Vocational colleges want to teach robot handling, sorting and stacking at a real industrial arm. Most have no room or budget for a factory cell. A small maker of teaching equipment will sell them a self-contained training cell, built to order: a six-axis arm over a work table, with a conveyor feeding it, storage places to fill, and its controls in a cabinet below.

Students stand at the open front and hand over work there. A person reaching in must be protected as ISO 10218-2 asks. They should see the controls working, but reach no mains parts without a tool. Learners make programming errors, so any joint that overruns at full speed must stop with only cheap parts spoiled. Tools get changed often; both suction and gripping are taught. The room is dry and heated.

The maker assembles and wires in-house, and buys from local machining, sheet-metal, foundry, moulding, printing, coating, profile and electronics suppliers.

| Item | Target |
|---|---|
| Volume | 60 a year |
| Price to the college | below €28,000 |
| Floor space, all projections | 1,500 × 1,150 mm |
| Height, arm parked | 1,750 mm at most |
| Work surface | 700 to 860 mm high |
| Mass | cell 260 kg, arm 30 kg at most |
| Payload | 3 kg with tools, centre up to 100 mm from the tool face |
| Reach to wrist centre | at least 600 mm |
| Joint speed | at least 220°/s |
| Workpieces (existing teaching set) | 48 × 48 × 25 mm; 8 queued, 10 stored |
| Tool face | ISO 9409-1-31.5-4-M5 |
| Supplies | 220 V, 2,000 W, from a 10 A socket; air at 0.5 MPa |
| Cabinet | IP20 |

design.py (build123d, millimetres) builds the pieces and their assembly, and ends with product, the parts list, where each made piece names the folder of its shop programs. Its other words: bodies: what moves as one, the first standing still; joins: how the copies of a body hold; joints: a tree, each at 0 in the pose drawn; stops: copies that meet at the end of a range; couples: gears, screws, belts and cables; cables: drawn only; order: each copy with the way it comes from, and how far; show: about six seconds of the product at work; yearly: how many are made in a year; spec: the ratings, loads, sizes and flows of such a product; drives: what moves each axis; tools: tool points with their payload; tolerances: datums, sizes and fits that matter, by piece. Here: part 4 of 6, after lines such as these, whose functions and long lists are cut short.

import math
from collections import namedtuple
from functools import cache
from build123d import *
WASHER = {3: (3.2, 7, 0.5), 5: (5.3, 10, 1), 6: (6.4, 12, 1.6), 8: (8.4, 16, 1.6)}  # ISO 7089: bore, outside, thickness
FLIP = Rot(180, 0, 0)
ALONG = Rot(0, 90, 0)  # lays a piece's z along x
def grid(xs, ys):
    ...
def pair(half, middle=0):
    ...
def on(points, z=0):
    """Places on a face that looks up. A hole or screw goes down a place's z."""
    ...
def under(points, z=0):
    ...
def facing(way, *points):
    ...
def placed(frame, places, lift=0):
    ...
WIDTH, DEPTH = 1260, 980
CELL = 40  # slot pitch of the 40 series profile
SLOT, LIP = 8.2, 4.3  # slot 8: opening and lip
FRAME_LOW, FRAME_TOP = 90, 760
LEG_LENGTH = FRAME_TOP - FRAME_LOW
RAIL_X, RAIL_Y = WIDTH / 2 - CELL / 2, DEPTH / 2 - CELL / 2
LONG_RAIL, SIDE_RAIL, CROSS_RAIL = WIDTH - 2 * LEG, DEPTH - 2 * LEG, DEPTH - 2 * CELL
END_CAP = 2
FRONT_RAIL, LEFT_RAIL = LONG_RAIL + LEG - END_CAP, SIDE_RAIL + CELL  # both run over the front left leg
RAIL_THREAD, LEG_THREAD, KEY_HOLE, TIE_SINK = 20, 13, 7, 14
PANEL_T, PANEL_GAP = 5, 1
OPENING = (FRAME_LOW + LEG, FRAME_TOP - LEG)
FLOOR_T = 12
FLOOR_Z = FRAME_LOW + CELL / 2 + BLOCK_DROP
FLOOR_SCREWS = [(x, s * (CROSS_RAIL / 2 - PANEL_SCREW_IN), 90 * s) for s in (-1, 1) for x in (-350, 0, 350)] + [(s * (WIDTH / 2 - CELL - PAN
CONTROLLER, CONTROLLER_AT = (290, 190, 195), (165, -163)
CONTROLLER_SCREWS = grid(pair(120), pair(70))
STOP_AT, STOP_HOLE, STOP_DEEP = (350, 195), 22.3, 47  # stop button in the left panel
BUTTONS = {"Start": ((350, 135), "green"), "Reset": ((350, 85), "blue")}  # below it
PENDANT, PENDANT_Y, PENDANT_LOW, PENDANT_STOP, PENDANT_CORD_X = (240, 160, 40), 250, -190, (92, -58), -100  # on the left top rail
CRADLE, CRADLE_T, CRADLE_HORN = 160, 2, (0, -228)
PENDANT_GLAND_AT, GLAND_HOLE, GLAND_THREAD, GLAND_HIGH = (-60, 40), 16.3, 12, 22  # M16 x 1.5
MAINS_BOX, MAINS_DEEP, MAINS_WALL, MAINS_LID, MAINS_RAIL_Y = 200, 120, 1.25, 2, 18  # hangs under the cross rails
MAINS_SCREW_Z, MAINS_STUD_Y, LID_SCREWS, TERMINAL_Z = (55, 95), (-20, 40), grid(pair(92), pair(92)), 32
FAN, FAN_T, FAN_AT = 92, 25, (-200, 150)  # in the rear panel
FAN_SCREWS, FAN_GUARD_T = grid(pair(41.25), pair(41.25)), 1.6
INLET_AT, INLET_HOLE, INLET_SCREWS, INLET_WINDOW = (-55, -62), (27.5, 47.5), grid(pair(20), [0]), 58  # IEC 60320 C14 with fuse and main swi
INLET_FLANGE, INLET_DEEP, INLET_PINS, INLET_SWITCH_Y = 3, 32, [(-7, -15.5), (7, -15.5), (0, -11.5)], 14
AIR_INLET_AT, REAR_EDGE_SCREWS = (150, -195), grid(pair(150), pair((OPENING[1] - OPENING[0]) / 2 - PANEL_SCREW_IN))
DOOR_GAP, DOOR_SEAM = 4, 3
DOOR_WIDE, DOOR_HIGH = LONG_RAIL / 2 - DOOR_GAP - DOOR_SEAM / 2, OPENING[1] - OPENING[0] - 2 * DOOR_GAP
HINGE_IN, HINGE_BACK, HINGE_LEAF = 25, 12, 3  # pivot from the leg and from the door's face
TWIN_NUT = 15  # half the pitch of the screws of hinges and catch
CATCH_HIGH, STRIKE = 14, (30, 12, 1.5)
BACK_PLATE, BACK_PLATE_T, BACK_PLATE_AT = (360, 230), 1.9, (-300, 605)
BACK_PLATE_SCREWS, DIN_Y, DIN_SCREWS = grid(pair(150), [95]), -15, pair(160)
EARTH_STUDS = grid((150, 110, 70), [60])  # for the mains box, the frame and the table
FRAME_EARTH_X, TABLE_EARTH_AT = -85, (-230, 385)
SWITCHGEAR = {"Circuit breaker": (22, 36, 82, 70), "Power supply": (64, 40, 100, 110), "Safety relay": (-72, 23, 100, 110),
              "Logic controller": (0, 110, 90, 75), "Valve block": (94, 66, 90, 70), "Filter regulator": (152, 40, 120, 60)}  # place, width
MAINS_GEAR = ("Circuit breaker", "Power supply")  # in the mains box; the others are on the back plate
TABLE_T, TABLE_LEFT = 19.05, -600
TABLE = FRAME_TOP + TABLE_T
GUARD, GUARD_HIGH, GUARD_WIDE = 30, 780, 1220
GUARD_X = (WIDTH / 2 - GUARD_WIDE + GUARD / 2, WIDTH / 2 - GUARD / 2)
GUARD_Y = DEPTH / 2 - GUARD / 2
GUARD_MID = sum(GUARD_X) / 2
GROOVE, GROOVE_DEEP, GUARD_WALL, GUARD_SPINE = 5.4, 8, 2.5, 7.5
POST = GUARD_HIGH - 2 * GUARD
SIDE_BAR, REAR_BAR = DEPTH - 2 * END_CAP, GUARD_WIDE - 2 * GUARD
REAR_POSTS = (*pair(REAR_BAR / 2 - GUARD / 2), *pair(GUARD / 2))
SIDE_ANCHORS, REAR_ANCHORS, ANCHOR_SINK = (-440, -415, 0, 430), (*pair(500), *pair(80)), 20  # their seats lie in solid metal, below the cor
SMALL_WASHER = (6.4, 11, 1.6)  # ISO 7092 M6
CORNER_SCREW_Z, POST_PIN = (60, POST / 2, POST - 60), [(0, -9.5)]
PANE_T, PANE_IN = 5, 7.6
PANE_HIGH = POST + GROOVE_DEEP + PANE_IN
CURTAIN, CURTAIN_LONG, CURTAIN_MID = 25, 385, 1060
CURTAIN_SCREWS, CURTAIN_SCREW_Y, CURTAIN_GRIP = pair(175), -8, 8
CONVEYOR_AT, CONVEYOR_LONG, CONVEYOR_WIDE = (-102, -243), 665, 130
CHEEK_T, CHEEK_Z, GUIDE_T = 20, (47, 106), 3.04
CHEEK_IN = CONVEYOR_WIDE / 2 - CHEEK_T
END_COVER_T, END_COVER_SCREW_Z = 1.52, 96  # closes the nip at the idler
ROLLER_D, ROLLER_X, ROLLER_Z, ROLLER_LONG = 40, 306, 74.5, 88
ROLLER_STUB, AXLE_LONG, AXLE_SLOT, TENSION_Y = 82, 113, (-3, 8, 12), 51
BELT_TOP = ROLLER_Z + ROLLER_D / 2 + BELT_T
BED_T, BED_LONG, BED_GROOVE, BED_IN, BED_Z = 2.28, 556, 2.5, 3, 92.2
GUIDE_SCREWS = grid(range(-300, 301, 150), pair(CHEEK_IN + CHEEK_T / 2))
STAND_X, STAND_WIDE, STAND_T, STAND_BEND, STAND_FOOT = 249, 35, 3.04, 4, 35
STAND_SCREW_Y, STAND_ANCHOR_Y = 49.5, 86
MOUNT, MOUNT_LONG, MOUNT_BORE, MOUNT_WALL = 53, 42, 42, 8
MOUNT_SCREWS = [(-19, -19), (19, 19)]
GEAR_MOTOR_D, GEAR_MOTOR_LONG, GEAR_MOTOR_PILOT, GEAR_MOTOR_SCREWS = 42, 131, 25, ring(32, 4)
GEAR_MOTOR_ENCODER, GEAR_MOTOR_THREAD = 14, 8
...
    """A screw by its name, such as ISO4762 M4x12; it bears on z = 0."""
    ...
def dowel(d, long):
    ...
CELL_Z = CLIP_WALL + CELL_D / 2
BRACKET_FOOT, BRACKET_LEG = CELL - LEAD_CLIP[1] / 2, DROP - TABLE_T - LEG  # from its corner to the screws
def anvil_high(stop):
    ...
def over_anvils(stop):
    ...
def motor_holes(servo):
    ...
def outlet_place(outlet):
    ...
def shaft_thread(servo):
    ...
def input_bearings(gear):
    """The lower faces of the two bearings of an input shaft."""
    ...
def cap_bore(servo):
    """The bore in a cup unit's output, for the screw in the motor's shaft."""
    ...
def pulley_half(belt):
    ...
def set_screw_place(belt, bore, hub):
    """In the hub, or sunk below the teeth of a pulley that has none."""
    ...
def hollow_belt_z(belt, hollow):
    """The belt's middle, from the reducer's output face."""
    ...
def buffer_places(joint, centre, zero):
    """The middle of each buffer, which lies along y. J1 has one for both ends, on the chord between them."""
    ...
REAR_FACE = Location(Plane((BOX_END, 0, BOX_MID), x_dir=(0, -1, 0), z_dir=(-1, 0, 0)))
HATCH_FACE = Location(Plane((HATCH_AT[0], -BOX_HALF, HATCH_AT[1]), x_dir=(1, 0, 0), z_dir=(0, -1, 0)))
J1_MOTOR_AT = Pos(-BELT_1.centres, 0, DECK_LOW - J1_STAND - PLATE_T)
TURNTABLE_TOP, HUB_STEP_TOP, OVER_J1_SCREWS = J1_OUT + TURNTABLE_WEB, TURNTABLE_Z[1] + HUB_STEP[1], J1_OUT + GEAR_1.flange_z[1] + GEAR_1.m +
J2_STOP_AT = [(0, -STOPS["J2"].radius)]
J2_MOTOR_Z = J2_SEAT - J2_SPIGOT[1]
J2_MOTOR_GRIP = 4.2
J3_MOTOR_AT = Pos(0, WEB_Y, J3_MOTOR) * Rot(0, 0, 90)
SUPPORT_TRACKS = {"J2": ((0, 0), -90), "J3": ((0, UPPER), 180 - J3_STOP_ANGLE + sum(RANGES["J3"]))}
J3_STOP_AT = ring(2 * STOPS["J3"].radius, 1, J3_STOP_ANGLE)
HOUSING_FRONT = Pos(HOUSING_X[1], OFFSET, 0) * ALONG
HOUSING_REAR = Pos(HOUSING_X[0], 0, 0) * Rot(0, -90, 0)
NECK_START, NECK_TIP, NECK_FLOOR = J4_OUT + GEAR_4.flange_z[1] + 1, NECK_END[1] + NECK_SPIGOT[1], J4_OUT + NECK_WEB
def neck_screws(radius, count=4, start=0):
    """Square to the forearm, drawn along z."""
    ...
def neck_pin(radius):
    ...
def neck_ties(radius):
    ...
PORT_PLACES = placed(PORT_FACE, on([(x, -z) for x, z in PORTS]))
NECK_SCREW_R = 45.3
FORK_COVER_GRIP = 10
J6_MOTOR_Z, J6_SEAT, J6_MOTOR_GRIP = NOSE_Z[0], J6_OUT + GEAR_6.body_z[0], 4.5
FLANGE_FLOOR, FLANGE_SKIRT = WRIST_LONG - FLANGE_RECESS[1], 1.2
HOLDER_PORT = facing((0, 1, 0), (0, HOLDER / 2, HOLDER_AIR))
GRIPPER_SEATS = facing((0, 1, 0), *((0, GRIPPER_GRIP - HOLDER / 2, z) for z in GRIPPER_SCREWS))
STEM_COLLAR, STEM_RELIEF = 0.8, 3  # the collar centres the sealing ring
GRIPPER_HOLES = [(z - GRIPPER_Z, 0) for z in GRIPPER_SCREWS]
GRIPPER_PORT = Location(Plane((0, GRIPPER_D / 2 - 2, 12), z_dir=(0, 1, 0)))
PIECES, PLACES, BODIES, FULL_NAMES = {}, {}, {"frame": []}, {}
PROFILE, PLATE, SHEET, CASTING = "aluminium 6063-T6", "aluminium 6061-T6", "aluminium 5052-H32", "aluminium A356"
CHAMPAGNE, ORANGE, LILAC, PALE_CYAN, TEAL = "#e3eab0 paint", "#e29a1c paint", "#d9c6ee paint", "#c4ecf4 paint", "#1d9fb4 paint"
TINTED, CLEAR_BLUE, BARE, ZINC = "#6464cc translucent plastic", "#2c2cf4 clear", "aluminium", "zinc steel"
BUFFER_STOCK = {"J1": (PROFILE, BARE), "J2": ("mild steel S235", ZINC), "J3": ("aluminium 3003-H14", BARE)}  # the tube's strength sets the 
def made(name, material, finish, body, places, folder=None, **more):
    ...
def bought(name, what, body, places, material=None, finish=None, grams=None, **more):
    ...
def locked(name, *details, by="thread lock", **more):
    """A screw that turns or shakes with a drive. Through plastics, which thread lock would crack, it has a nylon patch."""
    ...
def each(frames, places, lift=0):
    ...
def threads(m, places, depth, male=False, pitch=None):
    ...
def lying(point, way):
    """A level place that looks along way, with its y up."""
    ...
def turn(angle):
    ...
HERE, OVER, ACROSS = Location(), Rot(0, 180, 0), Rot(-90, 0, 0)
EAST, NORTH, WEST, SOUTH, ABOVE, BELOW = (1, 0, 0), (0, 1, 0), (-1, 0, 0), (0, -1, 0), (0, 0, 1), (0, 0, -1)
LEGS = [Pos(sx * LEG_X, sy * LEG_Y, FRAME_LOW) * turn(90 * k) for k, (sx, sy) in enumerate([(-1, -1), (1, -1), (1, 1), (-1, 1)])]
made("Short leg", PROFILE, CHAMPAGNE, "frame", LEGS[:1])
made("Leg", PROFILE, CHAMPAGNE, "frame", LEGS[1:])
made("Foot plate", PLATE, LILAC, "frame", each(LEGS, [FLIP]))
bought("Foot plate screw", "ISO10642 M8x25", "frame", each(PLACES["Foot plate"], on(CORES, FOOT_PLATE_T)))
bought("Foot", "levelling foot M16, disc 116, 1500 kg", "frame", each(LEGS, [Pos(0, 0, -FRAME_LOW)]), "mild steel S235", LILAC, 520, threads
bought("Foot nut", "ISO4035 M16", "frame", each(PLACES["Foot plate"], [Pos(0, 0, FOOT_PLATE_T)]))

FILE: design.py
LOW_Z, TOP_Z = FRAME_LOW + CELL, FRAME_TOP - CELL
made("Long rail", PROFILE, CHAMPAGNE, "frame", [lying((-LONG_RAIL / 2, y, LOW_Z), EAST) for y in pair(RAIL_Y)])
made("Side rail", PROFILE, CHAMPAGNE, "frame", [lying((x, -SIDE_RAIL / 2, z), NORTH) for x, z in ((-RAIL_X, LOW_Z), (RAIL_X, LOW_Z), (RAIL_X, TOP_Z))])
made("Rear top rail", PROFILE, CHAMPAGNE, "frame", [lying((-LONG_RAIL / 2, RAIL_Y, TOP_Z), EAST)])
made("Front top rail", PROFILE, CHAMPAGNE, "frame", [lying((END_CAP - WIDTH / 2, -RAIL_Y, TOP_Z), EAST)])
made("Left top rail", PROFILE, CHAMPAGNE, "frame", [lying((-RAIL_X, CELL - DEPTH / 2, TOP_Z), NORTH)])
made("Cross rail", PROFILE, CHAMPAGNE, "frame", [lying((x, -CROSS_RAIL / 2, TOP_Z), NORTH) for x in CROSS_X])
RAIL_ENDS = {"Long rail": LONG_RAIL, "Side rail": SIDE_RAIL, "Rear top rail": LONG_RAIL, "Cross rail": CROSS_RAIL, "Front top rail": FRONT_RAIL, "Left top rail": LEFT_RAIL}
TIED = ("Front top rail", "Left top rail")
RAIL_SCREWS = [(f"{name}-{k + 1}", spot) for name, length in RAIL_ENDS.items() for k, frame in enumerate(PLACES[name])
               for spot in placed(frame, on(RAIL_CORES, length) + under(RAIL_CORES) * (name not in TIED), LIP)]
bought("Rail screw", "ISO7380 M8x20", "frame", [spot for _, spot in RAIL_SCREWS])
bought("Tie screw", "ISO4762 M8x80", "frame", placed(LEGS[0], on(TIE_CORES, LEG_LENGTH - TIE_SINK)))
bought("Rail cap", "end cap for profile 40 x 80, with ribbed plugs", "frame", each(PLACES["Front top rail"], [OVER]), "PA6", CHAMPAGNE, 9)

MIDDLE = sum(OPENING) / 2
RIGHT_PANEL, LEFT_PANEL = lying((WIDTH / 2 - PANEL_T, 0, MIDDLE), EAST), lying((PANEL_T - WIDTH / 2, 0, MIDDLE), WEST)
REAR_PANEL, FLOOR = lying((0, DEPTH / 2 - PANEL_T, MIDDLE), NORTH), Pos(0, 0, FLOOR_Z)
made("Right panel", "acrylic", TINTED, "frame", [RIGHT_PANEL])
made("Left panel", "acrylic", TINTED, "frame", [LEFT_PANEL])
made("Rear panel", "acrylic", TINTED, "frame", [REAR_PANEL])
made("Floor", "acrylic", "#8486f2 translucent plastic", "frame", [FLOOR])
PANEL_BLOCK = {"what": "panel fixing block for profile, slot 8, M5, with spreading clip", "body": "frame", "material": "PA6-GF30", "finish": "grey plastic", "grams": 14, "threads": threads(5, [HERE], 14)}
bought("Panel block", places=[frame * Pos(x, y) * turn(180 * (x < 0)) for frame, wide in ((RIGHT_PANEL, SIDE_RAIL), (LEFT_PANEL, SIDE_RAIL), (REAR_PANEL, LONG_RAIL)) for x, y in panel_screws(wide)], **PANEL_BLOCK)
bought("Edge block", places=[REAR_PANEL * Pos(x, y) * turn(math.copysign(90, y)) for x, y in REAR_EDGE_SCREWS], **PANEL_BLOCK)
bought("Floor block", places=[FLOOR * Pos(x, y) * turn(angle) for x, y, angle in FLOOR_SCREWS], **PANEL_BLOCK)
bought("Panel washer", "ISO7089 M5", "frame", each(PLACES["Panel block"] + PLACES["Edge block"], [Pos(0, 0, PANEL_T)]))
bought("Panel screw", "ISO7380 M5x16", "frame", each(PLACES["Panel washer"], [Pos(0, 0, WASHER[5][2])]))
bought("Floor washer", "ISO7089 M5", "frame", each(PLACES["Floor block"], [Pos(0, 0, FLOOR_T)]))
bought("Floor screw", "ISO7380 M5x25", "frame", each(PLACES["Floor washer"], [Pos(0, 0, WASHER[5][2])]))

CONTROLLER_FRAME = FLOOR * Pos(*CONTROLLER_AT, FLOOR_T)
bought("Controller", "six-axis servo controller, 220 V, 2 kVA, safe stop 1, safe torque off, safety-rated limits on position and speed, six brake outputs 24 V, encoder supply 5 V, two M4 threads above its plugs", "frame",
       [CONTROLLER_FRAME], "mild steel S235", "#dfe2ea paint", 11000, threads=threads(6, under(CONTROLLER_SCREWS), 12) + threads(4, CONTROLLER_GUARD_THREADS, 8))
bought("Controller washer", "ISO7089 M6", "frame", placed(CONTROLLER_FRAME, under(CONTROLLER_SCREWS, -FLOOR_T)))
bought("Controller screw", "ISO7380 M6x25", "frame", each(PLACES["Controller washer"], [Pos(0, 0, WASHER[6][2])]))
made("Controller plug guard", SHEET, BARE, "frame", [CONTROLLER_FRAME * lying((0, CONTROLLER[1] / 2, CONTROLLER_PLUGS[0][1]), NORTH)])
bought("Controller guard screw", "ISO7380 M4x8", "frame", each(PLACES["Controller plug guard"], on(CONTROLLER_GUARD_SCREWS, PLUG_GUARD_T)))
STOP_FRAME, FAN_FRAME = LEFT_PANEL * Pos(*STOP_AT, PANEL_T), REAR_PANEL * Pos(*FAN_AT)
MAINS = lying((ARM_AT[0], DEPTH / 2 - PANEL_T - PANEL_GAP, OPENING[1] - MAINS_BOX / 2), SOUTH)
INLET_FRAME, AIR_INLET = MAINS * Pos(*INLET_AT) * OVER, REAR_PANEL * Pos(*AIR_INLET_AT, PANEL_T)
STOP_UNIT = "emergency stop button 22 mm, 40 mm red head, twist release, two opening contacts, 24 V"
bought("Stop button", STOP_UNIT, "frame", [STOP_FRAME], "PA6", "red plastic", 28, threads=threads(22, [HERE], 13, True, 1.5))
bought("Stop button nut", "ring nut M22 x 1.5 of the stop button", "frame", [STOP_FRAME * Pos(0, 0, -PANEL_T) * FLIP], "PA6", "grey plastic", 4, threads=threads(22, [FLIP], 6, pitch=1.5))
bought("Stop contacts", STOP_UNIT, "frame", [STOP_FRAME], "PA6", "grey plastic", 28)
for button, (button_at, colour) in BUTTONS.items():
    button_frame, what = LEFT_PANEL * Pos(*button_at, PANEL_T), f"flush push button 22 mm, {colour}, one closing contact, 24 V"
    bought(f"{button} button", what, "frame", [button_frame], "PA6", f"{colour} plastic", 18, threads=threads(22, [HERE], 13, True, 1.5))
    bought(f"{button} button nut", "ring nut M22 x 1.5 of the push button", "frame", [button_frame * Pos(0, 0, -PANEL_T) * FLIP], "PA6", "grey plastic", 4, threads=threads(22, [FLIP], 6, pitch=1.5))
    bought(f"{button} contacts", what, "frame", [button_frame], "PA6", "grey plastic", 20)
CRADLE_FRAME = lying((-WIDTH / 2, PENDANT_Y, OPENING[1] + CELL / 2), WEST)
TEACH_PENDANT = "teach pendant 24 V, with screen, emergency stop, three-position enabling switch, key switch for the mode, and 4 m of cord"
bought("Pendant cradle", "wall cradle for the teach pendant, with a horn for its cord", "frame", [CRADLE_FRAME], SHEET, "light grey paint")
bought("Cradle screw", "ISO7380 M5x12", "frame", placed(CRADLE_FRAME, on(grid(pair(TWIN_NUT), [0]), CRADLE_T)))
bought("Pendant", TEACH_PENDANT, "frame", [CRADLE_FRAME], "ABS", "light grey plastic", 950)
bought("Pendant stop", TEACH_PENDANT, "frame", [CRADLE_FRAME * Pos(*PENDANT_STOP, CRADLE_T + PENDANT[2])], "PA6", "red plastic", 10)
bought("Fan", "cabinet fan 92 x 92 x 25, 24 V 3 W", "frame", [FAN_FRAME], "PBT-GF30", "black plastic", 95)
locked("Fan screw", "ISO7380 M4x40", "frame", placed(FAN_FRAME, on(FAN_SCREWS, PANEL_T)), by="nylon patch")
bought("Fan guard", "wire finger guard for a 92 fan", "frame", [FAN_FRAME * Pos(0, 0, -FAN_T) * FLIP], "mild steel S235", "chrome")
bought("Fan nut", "ISO4032 M4", "frame", placed(FAN_FRAME, under(FAN_SCREWS, -FAN_T - FAN_GUARD_T)))
STEEL_BOX = "steel terminal box 200 x 200 x 120, with screwed lid and top hat rail, cut-outs to order"
bought("Mains box", STEEL_BOX, "frame", [MAINS], "mild steel S235", "light grey paint", threads=threads(4, on(LID_SCREWS, MAINS_RIM), 6))
bought("Mains box lid", STEEL_BOX, "frame", [MAINS], "mild steel S235", "light grey paint")
bought("Mains box screw", "ISO7380 M8x12", "frame", placed(MAINS, MAINS_SCREWS))
bought("Lid screw", "ISO7380 M4x10", "frame", placed(MAINS, on(LID_SCREWS, MAINS_DEEP)))
GLANDS = [*placed(MAINS, MAINS_GLANDS), LEFT_PANEL * Pos(*PENDANT_GLAND_AT, PANEL_T)]
bought("Cable gland", "cable gland M16 x 1.5, long thread, cable 4.5 to 10 mm, nylon", "frame", GLANDS, "PA6", "grey plastic", threads=threads(16, [HERE], GLAND_THREAD, True, 1.5))
bought("Gland nut", "lock nut M16 x 1.5 of the cable gland", "frame", [gland * Pos(0, 0, -wall) * FLIP for gland, wall in zip(GLANDS, (MAINS_WALL, MAINS_WALL, PANEL_T))], "PA6", "grey plastic",
       threads=threads(16, [FLIP], 5, pitch=1.5))
bought("Mains inlet", "mains inlet IEC 60320 C14, 250 V 10 A, with fuse and two-pole main switch, screwed", "frame", [INLET_FRAME], "PA6", "black plastic", 28)
bought("Inlet screw", "ISO10642 M3x10", "frame", placed(INLET_FRAME, on(INLET_SCREWS, INLET_FLANGE)))
bought("Inlet washer", "ISO7089 M3", "frame", placed(INLET_FRAME, under(INLET_SCREWS, -MAINS_WALL)))
bought("Inlet nut", "ISO4032 M3", "frame", each(PLACES["Inlet washer"], [Pos(0, 0, WASHER[3][2])]))
UNION = {"what": "push-in bulkhead union, 4 mm tube, M12 x 1, 10 bar", "body": "frame", "material": "brass C360", "finish": "chrome", "grams": 18, "threads": threads(12, [HERE], 18, True)}
bought("Air inlet", places=[AIR_INLET], **UNION)
bought("Air inlet nut", "ISO4035 M12x1", "frame", [AIR_INLET * Pos(0, 0, -PANEL_T) * FLIP])

BACK = lying((BACK_PLATE_AT[0], DEPTH / 2 - CELL, BACK_PLATE_AT[1]), SOUTH)
DIN = BACK * Pos(0, DIN_Y, BACK_PLATE_T)
made("Back plate", "galvanised steel DX51D", ZINC, "frame", [BACK])
bought("Back plate screw", "ISO7380 M8x12", "frame", placed(BACK, on(BACK_PLATE_SCREWS, BACK_PLATE_T)))


def earth_points(name, m, places):
    """A lug on a serrated washer, which bites through the coat. Gives the seats of the screws or nuts."""
    bought(f"{name} lock washer", f"serrated lock washer M{m}, DIN 6798 A", "frame", places, "spring steel", ZINC)
    bought(f"{name} lug", f"crimped ring lug M{m} for an earth wire of 1.5 mm2", "frame", each(places, [Pos(0, 0, WASHER[m][2])]), "copper", "steel")
    return each(places, [Pos(0, 0, 2 * WASHER[m][2])])


FRAME_EARTH = BACK * Pos(FRAME_EARTH_X - BACK_PLATE_AT[0], BACK_PLATE_SCREWS[0][1])
bought("Earth stud", "ISO7380 M5x12", "frame", placed(BACK, under(EARTH_STUDS)) + each(placed(MAINS, MAINS_STUDS), [FLIP], MAINS_WALL))
bought("Earth nut", "ISO4032 M5", "frame", earth_points("Earth", 5, [BACK * Pos(x, y, BACK_PLATE_T) * turn(90 * (k > 0)) for k, (x, y) in enumerate(EARTH_STUDS)] + placed(MAINS, MAINS_STUDS)))
bought("Frame earth screw", "ISO7380 M8x16", "frame", earth_points("Frame earth", 8, [FRAME_EARTH * turn(180)]))
bought("Table earth screw", "ISO7380 M5x10", "frame", earth_points("Table earth", 5, [Pos(*TABLE_EARTH_AT, FRAME_TOP) * turn(90) * FLIP]))
bought("Mounting rail", "top hat rail IEC 60715, 35 x 7.5, 350 long", "frame", [DIN], "mild steel S235", ZINC)
bought("Mounting rail screw", "ISO7380 M4x8", "frame", placed(DIN, on(grid(DIN_SCREWS, [0]), 1)))
bought("Mounting rail nut", "ISO4032 M4", "frame", placed(DIN, under(grid(DIN_SCREWS, [0]), -BACK_PLATE_T)))
for unit, what, grams in (("Circuit breaker", "circuit breaker, two poles, 230 V C10, rail clip", 220),
                          ("Power supply", "power supply 230 V to 24 V 5 A 120 W, enclosed, rail clip", 600),
                          ("Safety relay", "safety relay, two channels, 24 V, monitored reset, instant and delayed contacts, rail clip", 190),
                          ("Logic controller", "programmable controller, 24 V, 14 inputs, 10 outputs, 3 A motor stage, rail clip", 420),
                          ("Valve block", "valve block, two 3/2 solenoid valves 24 V and a vacuum ejector, rail clip", 380),
                          ("Filter regulator", "air filter regulator, 0.5 MPa, rail clip", 260)):
    bought(unit, what, "frame", [(MAINS * Pos(0, MAINS_RAIL_Y, MAINS_WALL) if unit in MAINS_GEAR else DIN) * Pos(SWITCHGEAR[unit][0], 0)], "PC", "light grey plastic", grams)

DOOR_BODIES = ["left door", "right door"]
DOORS = [lying((x, PANEL_T - DEPTH / 2, MIDDLE), SOUTH) * turn(180 * (x > 0)) for x in pair((DOOR_WIDE + DOOR_SEAM) / 2)]
PIVOTS = [Pos(x, HINGE_BACK - DEPTH / 2, z) * (OVER if z > MIDDLE else HERE) for x in pair(LONG_RAIL / 2 - HINGE_IN) for z in OPENING]
CATCH = Pos(0, -RAIL_Y, OPENING[1]) * OVER
made("Door", "acrylic", CLEAR_BLUE, DOOR_BODIES, DOORS)
bought("Door pull", "recessed pull 42 x 106", DOOR_BODIES, each(DOORS, [Pos(PULL_AT, 0, PANEL_T)]), "acrylic", CLEAR_BLUE, 22)
bought("Hinge leaf", "pivot hinge for panel doors, pin 6, with a bond-on knuckle", "frame", PIVOTS, "zinc", "chrome", 22)
bought("Hinge knuckle", "pivot hinge for panel doors, pin 6, with a bond-on knuckle", [body for body in DOOR_BODIES for _ in OPENING], PIVOTS, "zinc", "chrome", 38)
bought("Hinge screw", "ISO10642 M5x16", "frame", each(PIVOTS, on(HINGE_SCREWS, HINGE_LEAF)))
bought("Door catch", "double magnetic catch, 2 x 30 N", "frame", [CATCH], "PA6", "grey plastic", 45)
bought("Catch screw", "ISO10642 M5x25", "frame", placed(CATCH, on(grid(pair(TWIN_NUT), [0]), CATCH_HIGH)))
bought("Strike plate", "strike plate for a magnetic catch, self-adhesive", DOOR_BODIES,
       [door * Pos(DOOR_WIDE / 2 - STRIKE[0] / 2 - 3, side * (DOOR_HIGH / 2 - STRIKE[1] / 2 - 1)) * FLIP for door, side in zip(DOORS, (1, -1))], "mild steel S235", ZINC)
BRACKET = Pos(CROSS_X[1] - BRACKET_FOOT, ARM_AT[1], OPENING[1])
BRACKET_SLOT, CLIP_FRAME = BRACKET * Pos(BRACKET_FOOT, 0) * OVER * turn(-90), BRACKET * lying((0, -LEAD_CLIP_SCREW, -BRACKET_LEG), WEST)
made("Lead bracket", SHEET, BARE, "frame", [BRACKET])
bought("Bracket screw", "ISO7380 M5x12", "frame", placed(BRACKET_SLOT, on(grid(pair(TWIN_NUT), [0]), BRACKET_T)))
bought("Lead clip", "rubber-lined P-clip for cables, DIN 3016-1, 20 x 12", "frame", [CLIP_FRAME], "mild steel S235", ZINC, 11)
bought("Clip screw", "ISO7380 M5x12", "frame", [CLIP_FRAME * Pos(0, 0, -BRACKET_T) * FLIP])
locked("Clip nut", "ISO4032 M5", "frame", [CLIP_FRAME * Pos(0, 0, LEAD_CLIP_TAB)])
bought("Twin nut", "T-slot nut for profile, slot 8, two M5 threads 30 apart", "frame", each(PIVOTS, [Pos(0, HINGE_SCREWS[0][1], -LIP)]) + each([CATCH, CRADLE_FRAME, BRACKET_SLOT], [Pos(0, 0, -LIP)]),
       "mild steel S235", ZINC, threads=threads(5, on(grid(pair(TWIN_NUT), [0]), 1.2), 7.6))

TABLE_SPOTS = [Pos(x, y, FRAME_TOP) * turn(90 * (where != "rear")) for where, points in TABLE_SCREWS.items() for x, y in points]
made("Table", PLATE, "#6fc3c4 paint", "frame", [Pos(0, 0, FRAME_TOP)])
bought("Table screw", "ISO10642 M8x30", "frame", each(TABLE_SPOTS, [Pos(0, 0, TABLE_T)]))
bought("Slot nut", "T-slot nut for profile, slot 8, M8, slide-in, steel", "frame", each([*TABLE_SPOTS, *placed(BACK, on(BACK_PLATE_SCREWS)), FRAME_EARTH, *placed(MAINS, MAINS_SCREWS, -MAINS_WALL)], [Pos(0, 0, -LIP)]),
       "mild steel S235", ZINC, threads=threads(8, [Pos(0, 0, 1.2)], 7.6))
for grommet_name, hole_d, points in (("Arm grommet", GROMMET_HOLE, [ARM_GROMMET]), ("Belt grommet", SMALL_GROMMET_HOLE, [BELT_GROMMET]), ("Curtain grommet", CURTAIN_HOLE, CURTAIN_HOLES),
                                     ("Drop grommet", DROP_HOLE, DROP_HOLES)):
    bought(grommet_name, f"cable bush for a hole of {hole_d}" + ", with a closed floor, punched for its leads" * (grommet_name in ("Arm grommet", "Belt grommet")), "frame", on(points, TABLE), "rubber", "#6fc3c4 plastic")

# ---------------------------------------------------------------- guard
SILL_Z, BAR_Z, POST_Z = TABLE + GUARD / 2, TABLE + GUARD_HIGH - GUARD / 2, TABLE + GUARD
made("Side sill", PROFILE, CHAMPAGNE, "frame", [lying((x, 0, SILL_Z), NORTH) for x in GUARD_X])
made("Rear sill", PROFILE, CHAMPAGNE, "frame", [lying((GUARD_MID, GUARD_Y, SILL_Z), EAST)])
made("Side top bar", PROFILE, CHAMPAGNE, "frame", [lying((x, 0, BAR_Z), NORTH) * turn(180) for x in GUARD_X])
made("Rear top bar", PROFILE, CHAMPAGNE, "frame", [lying((GUARD_MID, GUARD_Y, BAR_Z), EAST) * turn(180)])
made("Left front post", PROFILE, CHAMPAGNE, "frame", [Pos(GUARD_X[0], -GUARD_Y, POST_Z)])
made("Right front post", PROFILE, CHAMPAGNE, "frame", [Pos(GUARD_X[1], -GUARD_Y, POST_Z)])
made("Side corner post", PROFILE, CHAMPAGNE, "frame", [Pos(x, GUARD_Y, POST_Z) * turn(180) for x in GUARD_X])
REAR_WALL = [Pos(GUARD_MID + x, GUARD_Y, POST_Z) * turn(angle) for x, angle in zip(REAR_POSTS, (-90, 90, 90, -90))]
made("Rear corner post", PROFILE, CHAMPAGNE, "frame", REAR_WALL[:2])
made("Guard post", PROFILE, CHAMPAGNE, "frame", REAR_WALL[2:])
POSTS_ALL = PLACES["Left front post"] + PLACES["Right front post"] + PLACES["Side corner post"] + REAR_WALL
bought("Post pin", "ISO2338 5x16", "frame", each(POSTS_ALL[:2], under(POST_PIN, 10)))
bought("Sill screw", "ISO10642 M8x50", "frame", each(POSTS_ALL, [Pos(0, 0, -GUARD) * FLIP]))
bought("Top bar screw", "ISO10642 M6x50", "frame", each(POSTS_ALL, [Pos(0, 0, POST + GUARD)]))
bought("Corner screw", "ISO7380 M6x40", "frame", [spot for x, side in zip(GUARD_X, (-1, 1)) for spot in facing((side, 0, 0), *((x + side * GUARD / 2, GUARD_Y, POST_Z + z) for z in CORNER_SCREW_Z))])
bought("Anchor washer", "small plain washer ISO 7092 M6", "frame", on(GUARD_ANCHORS, TABLE + GUARD - ANCHOR_SINK), "mild steel S235", ZINC)
bought("Guard anchor", "ISO4762 M6x25", "frame", each(PLACES["Anchor washer"], [Pos(0, 0, SMALL_WASHER[2])]))
bought("Guard cap", "end cap for profile 30 x 30, with ribbed plugs", "frame", each(PLACES["Side sill"] + PLACES["Side top bar"], [Pos(0, 0, SIDE_BAR / 2), OVER * Pos(0, 0, SIDE_BAR / 2)]), "PA6", CHAMPAGNE, 3)
PANE_Z = POST_Z - GROOVE_DEEP + PANE_HIGH / 2
made("Side pane", "PC", "clear", "frame", [lying((x - PANE_T / 2, 0, PANE_Z), EAST) for x in GUARD_X])
made("Rear pane", "PC", "clear", "frame", [lying((x, GUARD_Y - PANE_T / 2, PANE_Z), NORTH) for x in pair(REAR_BAR / 4, GUARD_MID)])
CURTAINS = [Pos(GUARD_X[0] + GUARD / 2, -GUARD_Y, CURTAIN_MID), Pos(GUARD_X[1] - GUARD / 2, -GUARD_Y, CURTAIN_MID) * OVER]
bought("Light curtain", "safety light curtain bar, sender or receiver, type 4, 320 field, 24 V", "frame", CURTAINS, PROFILE, "#f2a9bd paint", 330)
bought("Curtain screw", "ISO4762 M4x25", "frame", each(CURTAINS, facing(EAST, *((CURTAIN_GRIP, CURTAIN_SCREW_Y, z) for z in CURTAIN_SCREWS))))

# ---------------------------------------------------------------- conveyor and tray
CONVEYOR = Pos(*CONVEYOR_AT, TABLE)
DRIVE_AXIS, IDLER_AXIS = (CONVEYOR * Pos(x, 0, ROLLER_Z) * ACROSS for x in (ROLLER_X, -ROLLER_X))
MOUNT_FRAME = DRIVE_AXIS * Pos(0, 0, CONVEYOR_WIDE / 2)
GEAR_MOTOR = MOUNT_FRAME * Pos(0, 0, MOUNT_LONG) * FLIP
STANDS, GUIDE = placed(CONVEYOR, on(grid(pair(STAND_X), [0]))), CONVEYOR * Pos(0, 0, CHEEK_Z[1])
made("Conveyor stand", SHEET, PALE_CYAN, "frame", STANDS)
locked("Stand screw", "ISO4762 M4x12", "frame", each(STANDS, under(grid([0], pair(STAND_SCREW_Y)), CHEEK_Z[0] - STAND_T)))
bought("Stand anchor", "ISO7380 M6x20", "frame", on(STAND_ANCHORS, TABLE + STAND_T))
made("Front side plate", PLATE, PALE_CYAN, "frame", [CONVEYOR])
made("Rear side plate", PLATE, PALE_CYAN, "frame", [CONVEYOR])
made("Slider bed", "stainless steel 304", "stainless steel", "frame", [CONVEYOR * Pos(0, 0, BED_Z)])
made("Top guide", SHEET, PALE_CYAN, "frame", [GUIDE])
locked("Guide screw", "ISO10642 M3x10", "frame", placed(GUIDE, on(GUIDE_SCREWS, GUIDE_T)))
made("Drive roller", PLATE, BARE, "drive roller", [DRIVE_AXIS])
made("Idler roller", PLATE, BARE, "idler", [IDLER_AXIS])
made("Idler axle", "stainless steel 303", "stainless steel", "frame", [IDLER_AXIS])
ROLLER_BEARINGS = placed(DRIVE_AXIS, [HERE, FLIP], CHEEK_IN) + placed(IDLER_AXIS, [HERE, FLIP], IDLER_SEAT)
bought("Roller bearing inner ring", "BEARING 6001", ["drive roller"] * 2 + ["frame"] * 2, ROLLER_BEARINGS)
bought("Roller bearing outer ring", "BEARING 6001", ["frame"] * 2 + ["idler"] * 2, ROLLER_BEARINGS)
END_COVER = CONVEYOR * lying((-CONVEYOR_LONG / 2, 0, 0), WEST)
made("End cover", SHEET, PALE_CYAN, "frame", [END_COVER])

locked("End cover screw", "ISO7380 M4x10", "frame", placed(END_COVER, on(END_COVER_SCREWS, END_COVER_T)))
locked("Tension screw", "ISO4762 M5x35", "frame", placed(END_COVER, on(grid(pair(TENSION_Y), [ROLLER_Z]), END_COVER_T)))
bought("Conveyor belt", "flat conveyor belt, endless, 1.5 thick, cut 89.6 wide, 1354 long", "frame", [CONVEYOR * Pos(0, 0, ROLLER_Z) * ACROSS], "rubber", "#1c5a2a plastic", flexible=True)
made("Motor mount", PLATE, PALE_CYAN, "frame", [MOUNT_FRAME])
locked("Mount screw", "ISO4762 M5x50", "frame", placed(MOUNT_FRAME, on(MOUNT_SCREWS, MOUNT_LONG)))
BELT_DRIVE = "planetary gear motor 42 mm, 24 V, 60 rpm, 5 N m, with encoder and suppression capacitors"
bought("Belt motor", BELT_DRIVE, "frame", [GEAR_MOTOR], "mild steel S235", "light grey paint", 690, threads=threads(4, on(GEAR_MOTOR_SCREWS), GEAR_MOTOR_THREAD))
bought("Belt motor shaft", BELT_DRIVE, "drive roller", [GEAR_MOTOR], "steel C45", "steel", 12)
locked("Belt motor screw", "ISO4762 M4x14", "frame", placed(GEAR_MOTOR, on(GEAR_MOTOR_SCREWS, MOUNT_WALL)))
bought("Coupling", "rigid set screw coupling 22 x 28, bores 12 and 8, 10 N m", "drive roller", [DRIVE_AXIS], "steel C45", "blackened steel",
       threads=threads(5, COUPLING_THREADS[:1], 5) + threads(5, COUPLING_THREADS[1:], 7))
locked("Roller set screw", "ISO4026 M5x6", "drive roller", [DRIVE_AXIS * COUPLING_THREADS[0]])
locked("Motor set screw", "ISO4026 M5x8", "drive roller", [DRIVE_AXIS * COUPLING_THREADS[1]])
bought("Block sensor", "photoelectric sensor M5 x 0.5, diffuse, 24 V, with lock nut", "frame", placed(CONVEYOR, facing(NORTH, *((x, CONVEYOR_WIDE / 2, SENSOR_Z) for x in SENSOR_X))),
       "stainless steel 303", "stainless steel", 6, threads=threads(5, [HERE], CHEEK_T - 1, True, SENSOR_PITCH))
made("Magazine", "PETG", "#d9a3e6 plastic", "frame", [GUIDE * Pos(MAGAZINE_X, 0, GUIDE_T)])
bought("Magazine screw", "TAPPING 2.9x13", "frame", placed(GUIDE * Pos(MAGAZINE_X, 0), under(MAGAZINE_SCREWS)))

TRAY_FRAME = Pos(*TRAY_AT, TABLE)
made("Tray layer", "acrylic", "white plastic", "frame", [TRAY_FRAME, TRAY_FRAME * Pos(0, 0, LAYER_T)])
made("Tray", "acetal (POM)", "#dde6f7 plastic", "frame", [TRAY_FRAME * Pos(0, 0, 2 * LAYER_T)])
bought("Tray pin", "ISO2338 8x80", "frame", placed(TRAY_FRAME, on(TRAY_PINS, -TRAY_PIN_IN)))
ON_BELT = placed(CONVEYOR, on([(WORK_LAST - WORK_PITCH * k, 0) for k in range(len(BELT_ROW))][::-1], BELT_TOP))
IN_TRAY = placed(TRAY_FRAME, on(POCKETS[::4], 2 * LAYER_T + TRAY_T - WORK_T))
WORK_COLOURS = {"Blue": "#2a2ad8 plastic", "Green": "#22a82a plastic", "Red": "#d8262a plastic"}
for colour, shade in WORK_COLOURS.items():
    made(f"{colour} block", "acetal (POM)", shade, "frame", [spot for spot, its in zip(ON_BELT + IN_TRAY, BELT_ROW + TRAY_ROW) if its == colour], "block")

# ---------------------------------------------------------------- the arm's frames
BASE = Pos(*ARM_AT, TABLE)
SWING = BASE * turn(POSE["J1"])
TURRET = SWING * Pos(0, 0, J2_HEIGHT) * Rot(90, 0, 0)
ARM = TURRET * turn(-POSE["J2"])
SUPPORT = ARM * OVER
ELBOW = ARM * Pos(0, UPPER) * turn(-POSE["J3"])
J4_AXIS = ELBOW * Pos(0, OFFSET) * ALONG
FOREARM = ELBOW * Pos(0, OFFSET) * Rot(POSE["J4"], 0, 0)
ROLL = FOREARM * ALONG
WRIST = FOREARM * Pos(FORE, 0) * turn(-POSE["J5"])
J6_AXIS = WRIST * ALONG
HAND = J6_AXIS * turn(POSE["J6"])

Drive = namedtuple("Drive", "fixed moving servo watts grams gear kind ratio gear_grams rated peak speed")
# J1 and J4 take their size from the bore that the leads need; J4 is rated at what its motor gives.
DRIVES = {
    "J1": Drive("frame", "turret", SERVO_400, 400, 1700, GEAR_1, "hollow unit 25", 100, (1428, 420, 200), 67, 157, 250),
    "J2": Drive("turret", "upper arm", SERVO_400, 400, 1700, GEAR_2, "cup unit 25", 100, (980, 360, 160), 67, 157, 250),
    "J3": Drive("upper arm", "elbow", SERVO_200, 200, 1300, GEAR_3, "flat unit 20", 100, (420, 150, 80), 28, 57, 250),
    "J4": Drive("elbow", "forearm", SERVO_100, 100, 620, GEAR_4, "hollow unit 17", 80, (680, 200, 100), 18, 43, 320),
    "J5": Drive("forearm", "wrist", SERVO_50, 50, 500, GEAR_5, "flat unit 14", 80, (220, 70, 40), 5.4, 16, 320),
    "J6": Drive("wrist", "flange", SERVO_ROUND, 50, 380, GEAR_6, "unit 11", 50, (105, 30, 15), 3.5, 8.3, 420)}
BELTS = {"J1": BELT_1, "J3": BELT_3, "J4": BELT_4, "J5": BELT_5}
HOLLOWS = {"J1": HOLLOW_1, "J4": HOLLOW_4}
GEAR_RATED = {"J4": 22}
MOTORS, REDUCERS = {}, {}


def servo_motor(joint, frame, phase=0):
    drive = DRIVES[joint]
    torque = drive.watts / 314
    what = (f"AC servo motor {drive.servo.frame} mm {'square' if drive.servo.square else 'round'}, 220 V, {drive.watts} W, {torque:.2f} N m at 3000 rpm, 6000 rpm at most, "
            f"brake {max(torque, 0.32):.2f} N m, safety-rated absolute encoder, flange and shaft end tapped, with its keyed 12-pole plug")
    shaft_end, m, depth = shaft_thread(drive.servo)
    MOTORS[joint] = frame
    bought(f"{joint} motor", what, drive.fixed, [frame], PLATE, "black paint", 0.8 * drive.grams, threads=threads(drive.servo.m, on(motor_holes(drive.servo)), 9.5))
    bought(f"{joint} rotor", what, f"{joint} rotor", [frame * turn(phase)], "steel C45", "steel", 0.2 * drive.grams, threads=threads(m, shaft_end, depth))
    bought(f"{joint} motor plug", what, drive.fixed, [frame * outlet_place(OUTLETS[joint])], "PA6", "black plastic")


def reducer(joint, fixed, moving, screw_long, out_seat, out_long, clock=0):
    """fixed, moving: the output face on each link. out_seat: from there to the heads of the output screws."""
    drive, gear = DRIVES[joint], DRIVES[joint].gear
    what = f"strain wave reducer, {drive.kind}, {drive.ratio} to 1, {GEAR_RATED.get(joint, drive.rated)} N m, with crossed roller bearing and seals" + ", its input shaft in two ball bearings" * (joint in BELTS)
    ends = {"threads": threads(3, under(HOLLOWS[joint].holes, HOLLOWS[joint].end_z), 5.5)} if joint in HOLLOWS else {}
    REDUCERS[joint] = fixed
    bought(f"{joint} reducer housing", what, drive.fixed, [fixed], "steel C45", ORANGE if joint == "J4" else "steel", drive.gear_grams[0])
    bought(f"{joint} flexspline", what, drive.moving, [moving], "alloy steel 42CrMo4", "steel", drive.gear_grams[1], threads=threads(gear.out_m, on(gear.out_holes), gear.thread))
    bought(f"{joint} wave generator", what, f"{joint} input" if joint in BELTS else f"{joint} rotor", [fixed * turn(clock)], "steel C45", "steel", drive.gear_grams[2], **ends)
    head_z = gear.flange_z[0 if joint in ("J3", "J5") else 1]
    locked(f"{joint} reducer screw", f"ISO4762 M{gear.m}x{screw_long}", drive.fixed, placed(fixed, (under if joint in ("J3", "J5") else on)(gear.holes, head_z)))
    locked(f"{joint} output screw", f"ISO4762 M{gear.out_m}x{out_long}", drive.moving, placed(moving, on(gear.out_holes, out_seat)))
    if joint in BELTS and joint not in HOLLOWS:
        seats = [fixed * Pos(0, 0, z) for z in input_bearings(gear)]
        bought(f"{joint} input bearing inner ring", what, f"{joint} input", seats, "bearing steel 100Cr6", "steel")
        bought(f"{joint} input bearing outer ring", what, [drive.fixed, drive.moving], seats, "bearing steel 100Cr6", "steel")
    if joint not in BELTS:
        locked(f"{joint} hub screw", "ISO4762 M{}x{}".format(*SHAFT_END[drive.servo.shaft]), f"{joint} rotor", [fixed * Pos(0, 0, -gear.hub - 1)])
        bought(f"{joint} sealing cap", f"rubber sealing cap for a bore of {cap_bore(drive.servo)}", drive.moving, [moving], "rubber NBR", "black rubber")


def pulley_name(belt, bore):
    return f"flanged timing pulley, HTD 3M, {belt.teeth} teeth, for a {belt.wide} belt, bore {bore}"


def bought_pulley(name, belt, bore, body, frame, hub=True):
    spot = set_screw_place(belt, bore, hub)
    bought(name, pulley_name(belt, bore) + ", without hub" * (not hub), body, [frame], PLATE, BARE, threads=threads(4, spot, 7))
    locked(f"{name} set screw", "ISO4026 M4x6", body, placed(frame, spot))


def belt_stage(joint, motor, plate, belt_z, standoff_long=0):
    """A motor on its slotted plate, with the reducer toward its +x; belt_z: the belt's middle over its flange."""
    drive, belt = DRIVES[joint], BELTS[joint]
    middle, phase = motor * Pos(0, 0, belt_z), 180 / belt.teeth
    servo_motor(joint, motor, phase)
    made(f"{joint} motor plate", "mild steel S235", ZINC, drive.fixed, [motor])
    locked(f"{joint} motor screw", f"ISO10642 M{drive.servo.m}x12", drive.fixed, placed(motor, on(motor_holes(drive.servo), PLATE_T)))
    locked(f"{joint} plate screw", f"ISO4762 M{plate.m}x{4 + 2 * plate.m}", drive.fixed, placed(motor, under(plate.slots) if standoff_long else on(plate.slots, PLATE_T)))
    bought_pulley(f"{joint} motor pulley", belt, drive.servo.shaft, f"{joint} rotor", middle * turn(phase) * (HERE if standoff_long else FLIP))
    length = round(belt.teeth * TOOTH_PITCH + 2 * belt.centres)
    bought(f"{joint} belt", f"timing belt HTD 3M, {belt.wide} wide, endless, {length} long", drive.fixed, [middle], "rubber", "black rubber", flexible=True)
    if standoff_long:
        standoffs(f"{joint} standoff", plate.m, standoff_long, drive.fixed, placed(motor, under(plate.slots, PLATE_T + standoff_long)))
        hollow = HOLLOWS[joint]
        bought(f"{joint} pulley", pulley_name(belt, hollow.bore) + ", recessed and drilled to order", f"{joint} input", [REDUCERS[joint] * Pos(0, 0, hollow_belt_z(belt, hollow))], PLATE, BARE)
        locked(f"{joint} pulley screw", "ISO4762 M3x8", f"{joint} input", each(PLACES[f"{joint} pulley"], under(hollow.holes, pulley_half(belt) - HOLLOW_PULLEY_SEAT - HOLLOW_PULLEY_WEB)))
    else:
        bought_pulley(f"{joint} pulley", belt, INPUT_BEARING[0], f"{joint} input", middle * Pos(belt.centres, 0) * FLIP, hub=False)


def standoffs(name, m, long, body, places):
    locked(name, f"hexagon standoff M{m} x {long}, male and female, steel", body, places, "mild steel S235", ZINC,
           threads=threads(m, [HERE], 2 * m, True) + threads(m, [Pos(0, 0, long)], min(long - 1, 2.5 * m)))


def second_bearing(joint, support, frame, inner_body, outer_body, kilonewtons, screw_long):
    """frame: where the trunnion's flange bears."""
    what = f"thin section bearing {support.bore} x {support.outer} x {support.wide}, radial, {kilonewtons} kN"
    low = frame * Pos(0, 0, -support.reach - support.wide)
    made(f"{joint} trunnion", PLATE, BARE, inner_body, [frame])
    locked(f"{joint} trunnion screw", f"ISO4762 M{support.m}x{screw_long}", inner_body, placed(frame, on(support.holes, support.flange_t)))
    bought(f"{joint} bearing inner ring", what, inner_body, [low], "bearing steel 100Cr6", "steel")
    bought(f"{joint} bearing outer ring", what, outer_body, [low], "bearing steel 100Cr6", "steel")
    bought(f"{joint} bearing balls", what, outer_body, [low], "bearing steel 100Cr6", "brass")
    bought(f"{joint} wave washer", f"wave washer for a bearing of {support.outer}, free height {support.wave + WAVE_SET:g}", outer_body, [low * Pos(0, 0, -support.wave)], "spring steel", "blackened steel")


def hard_stop(joint, pin_body, mouths, groove_body, face, centre, zero):
    """mouths: the place of the pin's hole. face: the frame of the grooved piece, at the level of the groove's mouth."""
    stop = STOPS[joint]
    bought(f"{joint} stop pin", f"hardened dowel pin {STOP_PIN} m6 x {stop.embed + STOP_PROUD}, steel, ISO 8734", pin_body, each(mouths, [Pos(0, 0, -stop.embed)]), "bearing steel 100Cr6", "steel")
    made(f"{joint} buffer", *BUFFER_STOCK[joint], groove_body, each(placed(face, buffer_places(joint, centre, zero), anvil_high(stop) / 2), [ACROSS]))


def anvil_places(*joints):
    return [place for joint in joints for place in each(PLACES[f"{joint} buffer"], [HERE, OVER], -over_anvils(STOPS[joint]) / 2)]


# ---------------------------------------------------------------- base and J1
REAR, BOARD_FRAME = BASE * REAR_FACE, BASE * REAR_FACE * Pos(*BOARD_AT, -BOARD_STAND) * FLIP
made("Base", CASTING, ORANGE, "frame", [BASE])
locked("Base screw", "ISO4762 M10x30", "frame", placed(BASE, on(FOOT_BOLTS, FOOT_SEAT)))
bought("Base pin", "ISO2338 6x20", "frame", placed(BASE, on(FOOT_PINS, -10)))
made("Connector plate", SHEET, ORANGE, "frame", [REAR])
bought("Connector plate screw", "ISO7380 M4x12", "frame", placed(REAR, on(REAR_SCREWS, REAR_PLATE_T)))
MOTOR_SOCKET, ENCODER_SOCKET = placed(REAR, on([MOTOR_SOCKET_AT, ENCODER_SOCKET_AT], REAR_PLATE_T))
bought("Motor socket", "keyed circular flange socket M36, 35 poles, 500 V 10 A", "frame", [MOTOR_SOCKET], "zinc", "chrome", 75, threads=threads(MOTOR_SHELL, [Pos(0, 0, 16)], 12, True, 1.5))
bought("Socket screw", "ISO7380 M3x10", "frame", placed(MOTOR_SOCKET, on(SHELL_SCREWS, SHELL_FLANGE[1])))
made("Motor plug guard", SHEET, ORANGE, "frame", [MOTOR_SOCKET])
bought("Motor guard screw", "ISO7380 M4x8", "frame", placed(MOTOR_SOCKET, on(MOTOR_GUARD_SCREWS, PLUG_GUARD_T)))
bought("Motor plug", "keyed circular angle plug M36, 35 poles, 500 V 10 A, with cable grip", "frame", [MOTOR_SOCKET], "zinc", "black paint", 160, threads=threads(MOTOR_SHELL, [Pos(0, 0, 16)], 10, pitch=1.5))
bought("Encoder socket", "circular panel socket M12, A-coded, 5 poles, 60 V 4 A", "frame", [ENCODER_SOCKET], "zinc", "chrome", 12, threads=threads(12, [HERE], SOCKET_DEEP, True) + threads(12, [Pos(0, 0, 12)], 8, True))
bought("Encoder plug", "circular angle plug M12, A-coded, 5 poles, 60 V 4 A, screened, with cable grip", "frame", [ENCODER_SOCKET], "zinc", "black paint", 22, threads=threads(12, [Pos(0, 0, 12)], 6))
bought("Arm earth screw", "ISO7380 M5x8", "frame", earth_points("Arm earth", 5, [REAR * Pos(*ARM_EARTH_AT) * OVER]))
bought("Air union", places=placed(REAR, on(AIR_PORTS, REAR_PLATE_T)), **UNION)
standoffs("Board standoff", 3, BOARD_STAND, "frame", placed(BOARD_FRAME, on(BOARD_HOLES, -BOARD_STAND)))
made("Encoder board", "FR4", "green plastic", "frame", [BOARD_FRAME])
bought("Board screw", "ISO7380 M3x8", "frame", placed(BOARD_FRAME, on(BOARD_HOLES, BOARD_T)))
made("Battery hatch", SHEET, ORANGE, "frame", [BASE * HATCH_FACE])
bought("Hatch screw", "ISO10642 M3x8", "frame", placed(BASE * HATCH_FACE, on(HATCH_SCREWS, HATCH_T)))
bought("Cell clip", "self-adhesive clip for a cell of 14.5", "frame", [BASE * HATCH_FACE * FLIP], "PA6", "white plastic", 2)
bought("Encoder cell", "lithium primary cell ER14335, 3.6 V 1.65 Ah, with lead and plug", "frame", each(PLACES["Cell clip"], [Pos(0, 0, CELL_Z) * ALONG]), "stainless steel 304", "#6a3fa0 plastic", 14)
made("J1 deck", PLATE, ORANGE, "frame", [BASE])
locked("J1 deck screw", "ISO4762 M5x16", "frame", placed(BASE, on(DECK_SCREWS, COLUMN_TOP + DECK_GRIP)))
bought("J1 deck pin", "ISO2338 4x16", "frame", placed(BASE, on(DECK_PIN, COLUMN_TOP - 7)))
reducer("J1", BASE * Pos(0, 0, J1_OUT), SWING * Pos(0, 0, J1_OUT), 20, TURNTABLE_WEB, 16)
belt_stage("J1", BASE * J1_MOTOR_AT, PLATE_1, J1_OUT + hollow_belt_z(BELT_1, HOLLOW_1) - J1_MOTOR_AT.position.Z, J1_STAND)
hard_stop("J1", "frame", [BASE * Pos(STOPS["J1"].radius, 0, DECK_TOP)], "turret", SWING * Pos(0, 0, TURNTABLE_Z[0]), (0, 0), 0)
made("Turntable anvil", "steel C45", "blackened steel", "turret", anvil_places("J1"))

# ---------------------------------------------------------------- turret and J2
made("Turntable", PLATE, ORANGE, "turret", [SWING])

made("J1 liner", PROFILE, BARE, "turret", [SWING * Pos(0, 0, TURNTABLE_TOP - LINER_1[2])])
made("Turret", CASTING, ORANGE, "turret", [TURRET])
locked("Turret screw", "ISO7380 M6x20", "turret", placed(SWING, on(EAR_SCREWS, TURNTABLE_Z[1] + EAR_T)))
bought("Turret pin", "ISO2338 5x16", "turret", [SWING * Pos(0, -EAR_PIN, TURNTABLE_Z[1] - 8.5)])
made("J2 motor flange", PLATE, BARE, "turret", [TURRET])
servo_motor("J2", TURRET * Pos(0, 0, J2_MOTOR_Z))
locked("J2 motor screw", "ISO4762 M5x12", "turret", placed(MOTORS["J2"], on(motor_holes(SERVO_400), J2_MOTOR_GRIP)))
reducer("J2", TURRET * Pos(0, 0, J2_OUT), ARM * Pos(0, 0, J2_OUT), 30, CUP_TOP - J2_OUT, 20)
second_bearing("J2", SUPPORT_2, SUPPORT * Pos(0, 0, SUPPORT_SEAT), "upper arm", "turret", 8, 16)
GROOVED_FACE = SUPPORT * Pos(0, 0, TRAY_IN)
hard_stop("J2", "turret", placed(TURRET, under(J2_STOP_AT, -TURRET_HALF)), "upper arm", GROOVED_FACE, *SUPPORT_TRACKS["J2"])
bought("Cable tie", "cable tie 4.8 x 300, nylon, heat stabilised, 220 N", "turret", [TURRET * Pos(0, 0, z) for z in TIE_Z], "PA6", "black plastic")

# ---------------------------------------------------------------- upper arm and J3
made("Upper arm", CASTING, ORANGE, "upper arm", [ARM])
made("Support plate", CASTING, ORANGE, "upper arm", [SUPPORT])
bought("Support pin", "ISO2338 6x20", "upper arm", placed(ARM, under(WEB_PINS, 10 - TRAY_IN)))
locked("Support screw", "ISO4762 M6x20", "upper arm", placed(SUPPORT, on(WEB_SCREWS, WEB_SEAT)))
made("Arm cover", "ABS", ORANGE, "upper arm", [ARM, SUPPORT])
locked("Arm cover screw", "ISO7380 M4x10", "upper arm", each([ARM, SUPPORT], on(POSTS, COVER_TOP)), by="nylon patch")
reducer("J3", ARM * Pos(0, UPPER, J3_OUT) * FLIP, ELBOW * Pos(0, 0, J3_OUT) * FLIP, 16, J3_WALL, 16, clock=-90)
belt_stage("J3", ARM * J3_MOTOR_AT, PLATE_3, J3_BELT - J3_MOTOR)
second_bearing("J3", SUPPORT_3, SUPPORT * Pos(0, UPPER, SUPPORT_SEAT), "upper arm", "elbow", 3.4, 16)
hard_stop("J3", "elbow", placed(ELBOW, under(J3_STOP_AT, -BARREL_HALF)), "upper arm", GROOVED_FACE, *SUPPORT_TRACKS["J3"])
made("Arm anvil", "steel C45", "blackened steel", "upper arm", anvil_places("J2", "J3"))
COUPLER_FRAME = SUPPORT * Pos(0, COUPLER_Y, TRAY_FLOOR)
bought("Harness coupler", "modular connector: three keyed 12-pole plugs, 600 V 8 A, two air couplings for 4 mm tube, with cable grips", "upper arm", [COUPLER_FRAME], "PA6", "black plastic", 40)
locked("Coupler screw", "ISO4762 M3x8", "upper arm", placed(COUPLER_FRAME, on(COUPLER_SCREWS, COUPLER_FOOT)), by="nylon patch")

# ---------------------------------------------------------------- elbow and J4
J4_DECK, J4_MOTOR_X = ELBOW * HOUSING_FRONT, HOUSING_X[1] - J4_STAND - PLATE_T
made("Elbow housing", CASTING, ORANGE, "elbow", [ELBOW])
made("Elbow cover", "ABS", ORANGE, "elbow", [ELBOW * HOUSING_REAR])
locked("Elbow cover screw", "ISO4762 M3x10", "elbow", placed(ELBOW * HOUSING_REAR, on(ELBOW_COVER_SCREWS, 4)), by="nylon patch")
made("J4 deck", PLATE, ORANGE, "elbow", [J4_DECK])
bought("J4 deck pin", "ISO2338 4x12", "elbow", placed(J4_DECK, on(J4_DECK_PINS, -7)))
locked("J4 deck screw", "ISO4762 M5x16", "elbow", placed(J4_DECK, on(J4_DECK_SCREWS, J4_DECK_GRIP)))
reducer("J4", J4_AXIS * Pos(0, 0, J4_OUT), ROLL * Pos(0, 0, J4_OUT), 16, NECK_WEB, 16)
belt_stage("J4", J4_AXIS * Pos(0, -BELT_4.centres, J4_MOTOR_X) * turn(90), PLATE_4, J4_OUT + hollow_belt_z(BELT_4, HOLLOW_4) - J4_MOTOR_X, J4_STAND)

# ---------------------------------------------------------------- forearm and J5
made("Neck", PLATE, ORANGE, "forearm", [ROLL])
made("J4 liner", PROFILE, BARE, "forearm", [ROLL * Pos(0, 0, NECK_FLOOR - LINER_4[2])])
bought("Neck tie", f"cable tie {NECK_TIE[0]} x 100 with a fir-tree foot for a hole of {NECK_TIE_HOLE}, nylon, heat stabilised", "forearm", placed(ROLL, neck_ties(NECK_BORE / 2)), "PA6", "black plastic")
made("Wrist housing", CASTING, ORANGE, "forearm", [FOREARM])
locked("Neck screw", "ISO10642 M5x12", "forearm", placed(ROLL, neck_screws(NECK_SCREW_R)))
bought("Neck pin", "ISO2338 5x10", "forearm", placed(ROLL, neck_pin(NECK_BORE / 2)))
made("Fork cover", "ABS", ORANGE, "forearm", [FOREARM, FOREARM * FLIP])
locked("Fork cover screw", "ISO4762 M3x16", "forearm", each(PLACES["Fork cover"], on(FORK_COVER_SCREWS, FORK_FLOOR + FORK_COVER_GRIP)), by="nylon patch")
bought("Forearm fitting", "bulkhead air fitting M5 for 4 mm tubes, with clamping nut, 10 bar", "forearm", placed(FOREARM, PORT_PLACES), "brass C360", "#8a5a14 plastic", 2, threads=threads(5, [HERE], 5, True))
reducer("J5", FOREARM * Pos(FORE, 0, J5_OUT) * FLIP, WRIST * Pos(0, 0, J5_OUT) * FLIP, 12, J5_OUT - WRIST_SPOT[1], 10)
belt_stage("J5", FOREARM * Pos(J5_MOTOR_X, 0, J5_MOTOR), PLATE_5, J5_BELT - J5_MOTOR)
second_bearing("J5", SUPPORT_5, FOREARM * Pos(FORE, 0, -FORK_FLOOR) * FLIP, "forearm", "wrist", 2.9, 10)
bought("J5 grommet", f"cable bush for a hole of {SUPPORT_5.inside}", "forearm", each(PLACES["J5 trunnion"], [Pos(0, 0, SUPPORT_5.flange_t)]), "rubber", "black rubber")

# ---------------------------------------------------------------- wrist, J6 and tools
HOLDER_FRAME = HAND * Pos(0, 0, WRIST_LONG)
GRIPPER = HOLDER_FRAME * Location(Plane((0, -HOLDER / 2, GRIPPER_Z), x_dir=ABOVE, z_dir=SOUTH))
JAWS, JAW_BODIES = placed(GRIPPER, [HERE, turn(180)], GRIPPER_LONG), ["front jaw", "rear jaw"]
AIR_GRIPPER = "parallel gripper with air cylinder, bore 16, 2 x 4 stroke, 40 N at 0.5 MPa, opens by its spring"
made("Wrist body", PLATE, ORANGE, "wrist", [J6_AXIS])
made("Wrist cap", "ABS", ORANGE, "wrist", [J6_AXIS * Pos(0, 0, WRIST_REAR) * FLIP])
locked("Wrist cap screw", "ISO10642 M3x10", "wrist", each(PLACES["Wrist cap"], on(WRIST_CAP_SCREWS, WRIST_CAP_T)), by="nylon patch")
made("Wrist nose", PLATE, ORANGE, "wrist", [J6_AXIS])
locked("Nose screw", "ISO4762 M3x12", "wrist", placed(J6_AXIS, on(NOSE_SCREWS, NOSE_Z[0] + NOSE_GRIP)))
servo_motor("J6", J6_AXIS * Pos(0, 0, J6_MOTOR_Z))
locked("J6 motor screw", "ISO4762 M3x10", "wrist", placed(MOTORS["J6"], on(motor_holes(SERVO_ROUND), J6_MOTOR_GRIP)))
reducer("J6", J6_AXIS * Pos(0, 0, J6_OUT), HAND * Pos(0, 0, J6_OUT), 25, FLANGE_FLOOR - J6_OUT, 10)
made("Tool flange", "steel C45", ORANGE, "flange", [HAND])
made("Tool holder", PLATE, TEAL, "flange", [HOLDER_FRAME])
bought("Holder pin", "ISO2338 5x12", "flange", placed(HOLDER_FRAME, under(FLANGE_PIN, 6)))
locked("Holder screw", "ISO4762 M5x25", "flange", placed(HOLDER_FRAME, on(FLANGE_HOLES, HOLDER_GRIP)))
bought("Sealing ring", "flat sealing ring DIN 7603 10 x 14 x 1, copper, for M10", "flange", [HOLDER_FRAME * Pos(0, 0, HOLDER_LONG)], "copper, annealed", "copper", 0.64)
made("Suction stem", PLATE, TEAL, "flange", [HOLDER_FRAME * Pos(0, 0, STEM_Z)], threads=threads(10, [Pos(0, 0, -STEM_COLLAR - STEM_RELIEF)], STEM_THREAD - STEM_COLLAR - STEM_RELIEF, True))
PIECES["Tool holder"]["threads"] = threads(10, [Pos(0, 0, HOLDER_LONG)], STEM_THREAD + 1)
bought("Suction cup", "vacuum suction cup 25 mm, flat, silicone, M5 male, 17 N", "flange", [HOLDER_FRAME * Pos(0, 0, STEM_Z + STEM_LONG)], "silicone", "#f1e3cf plastic", 6, threads=threads(5, [HERE], 5, True))
bought("Gripper", AIR_GRIPPER, "flange", [GRIPPER], PLATE, "#e4e22a paint", 210, threads=threads(4, under(GRIPPER_HOLES), 10) + threads(5, [GRIPPER_PORT], 6))
bought("Gripper jaw", AIR_GRIPPER, JAW_BODIES, JAWS, "steel C45", "#e4e22a paint", 16, threads=threads(3, on(FINGER_SCREWS, JAW[2]), 7))
locked("Gripper screw", "ISO4762 M4x40", "flange", placed(HOLDER_FRAME, GRIPPER_SEATS))
made("Finger", PLATE, "#e4e22a paint", JAW_BODIES, each(JAWS, [Pos(0, 0, JAW[2])]))
locked("Finger screw", "ISO4762 M3x10", [body for body in JAW_BODIES for _ in FINGER_SCREWS], each(PLACES["Finger"], on(FINGER_SCREWS, FINGER_T)))
bought("Tool fitting", "push-in air fitting M5 for a 4 mm tube, 10 bar, with sealing ring", "flange", [HOLDER_FRAME * HOLDER_PORT[0], GRIPPER * GRIPPER_PORT], "brass C360", "#c8402a plastic", 7.7,
       threads=threads(5, [HERE], 4, True))

def copies(name, shape=None):
    """With no shape, the piece is a screw or dowel that its standard's name describes."""
    shape = shape or standard_part(PIECES[name]["bought"])
    return [place * shape for place in PLACES[name]]


def standard_part(standard):
    return dowel(*map(int, standard.split()[1].split("x"))) if standard.startswith("ISO2338") else screw(standard)


# ================================================================ how it moves
def direction(frame, way=ABOVE):
    return tuple(round(value, 6) for value in (frame * Pos(*way)).position - frame.position)


def joint(name, parent, child, frame, way=ABOVE, kind="hinge", **more):
    return {"name": name, "type": kind, "on": parent, "moves": child, "at": tuple(frame.position), "axis": direction(frame, way), **more}
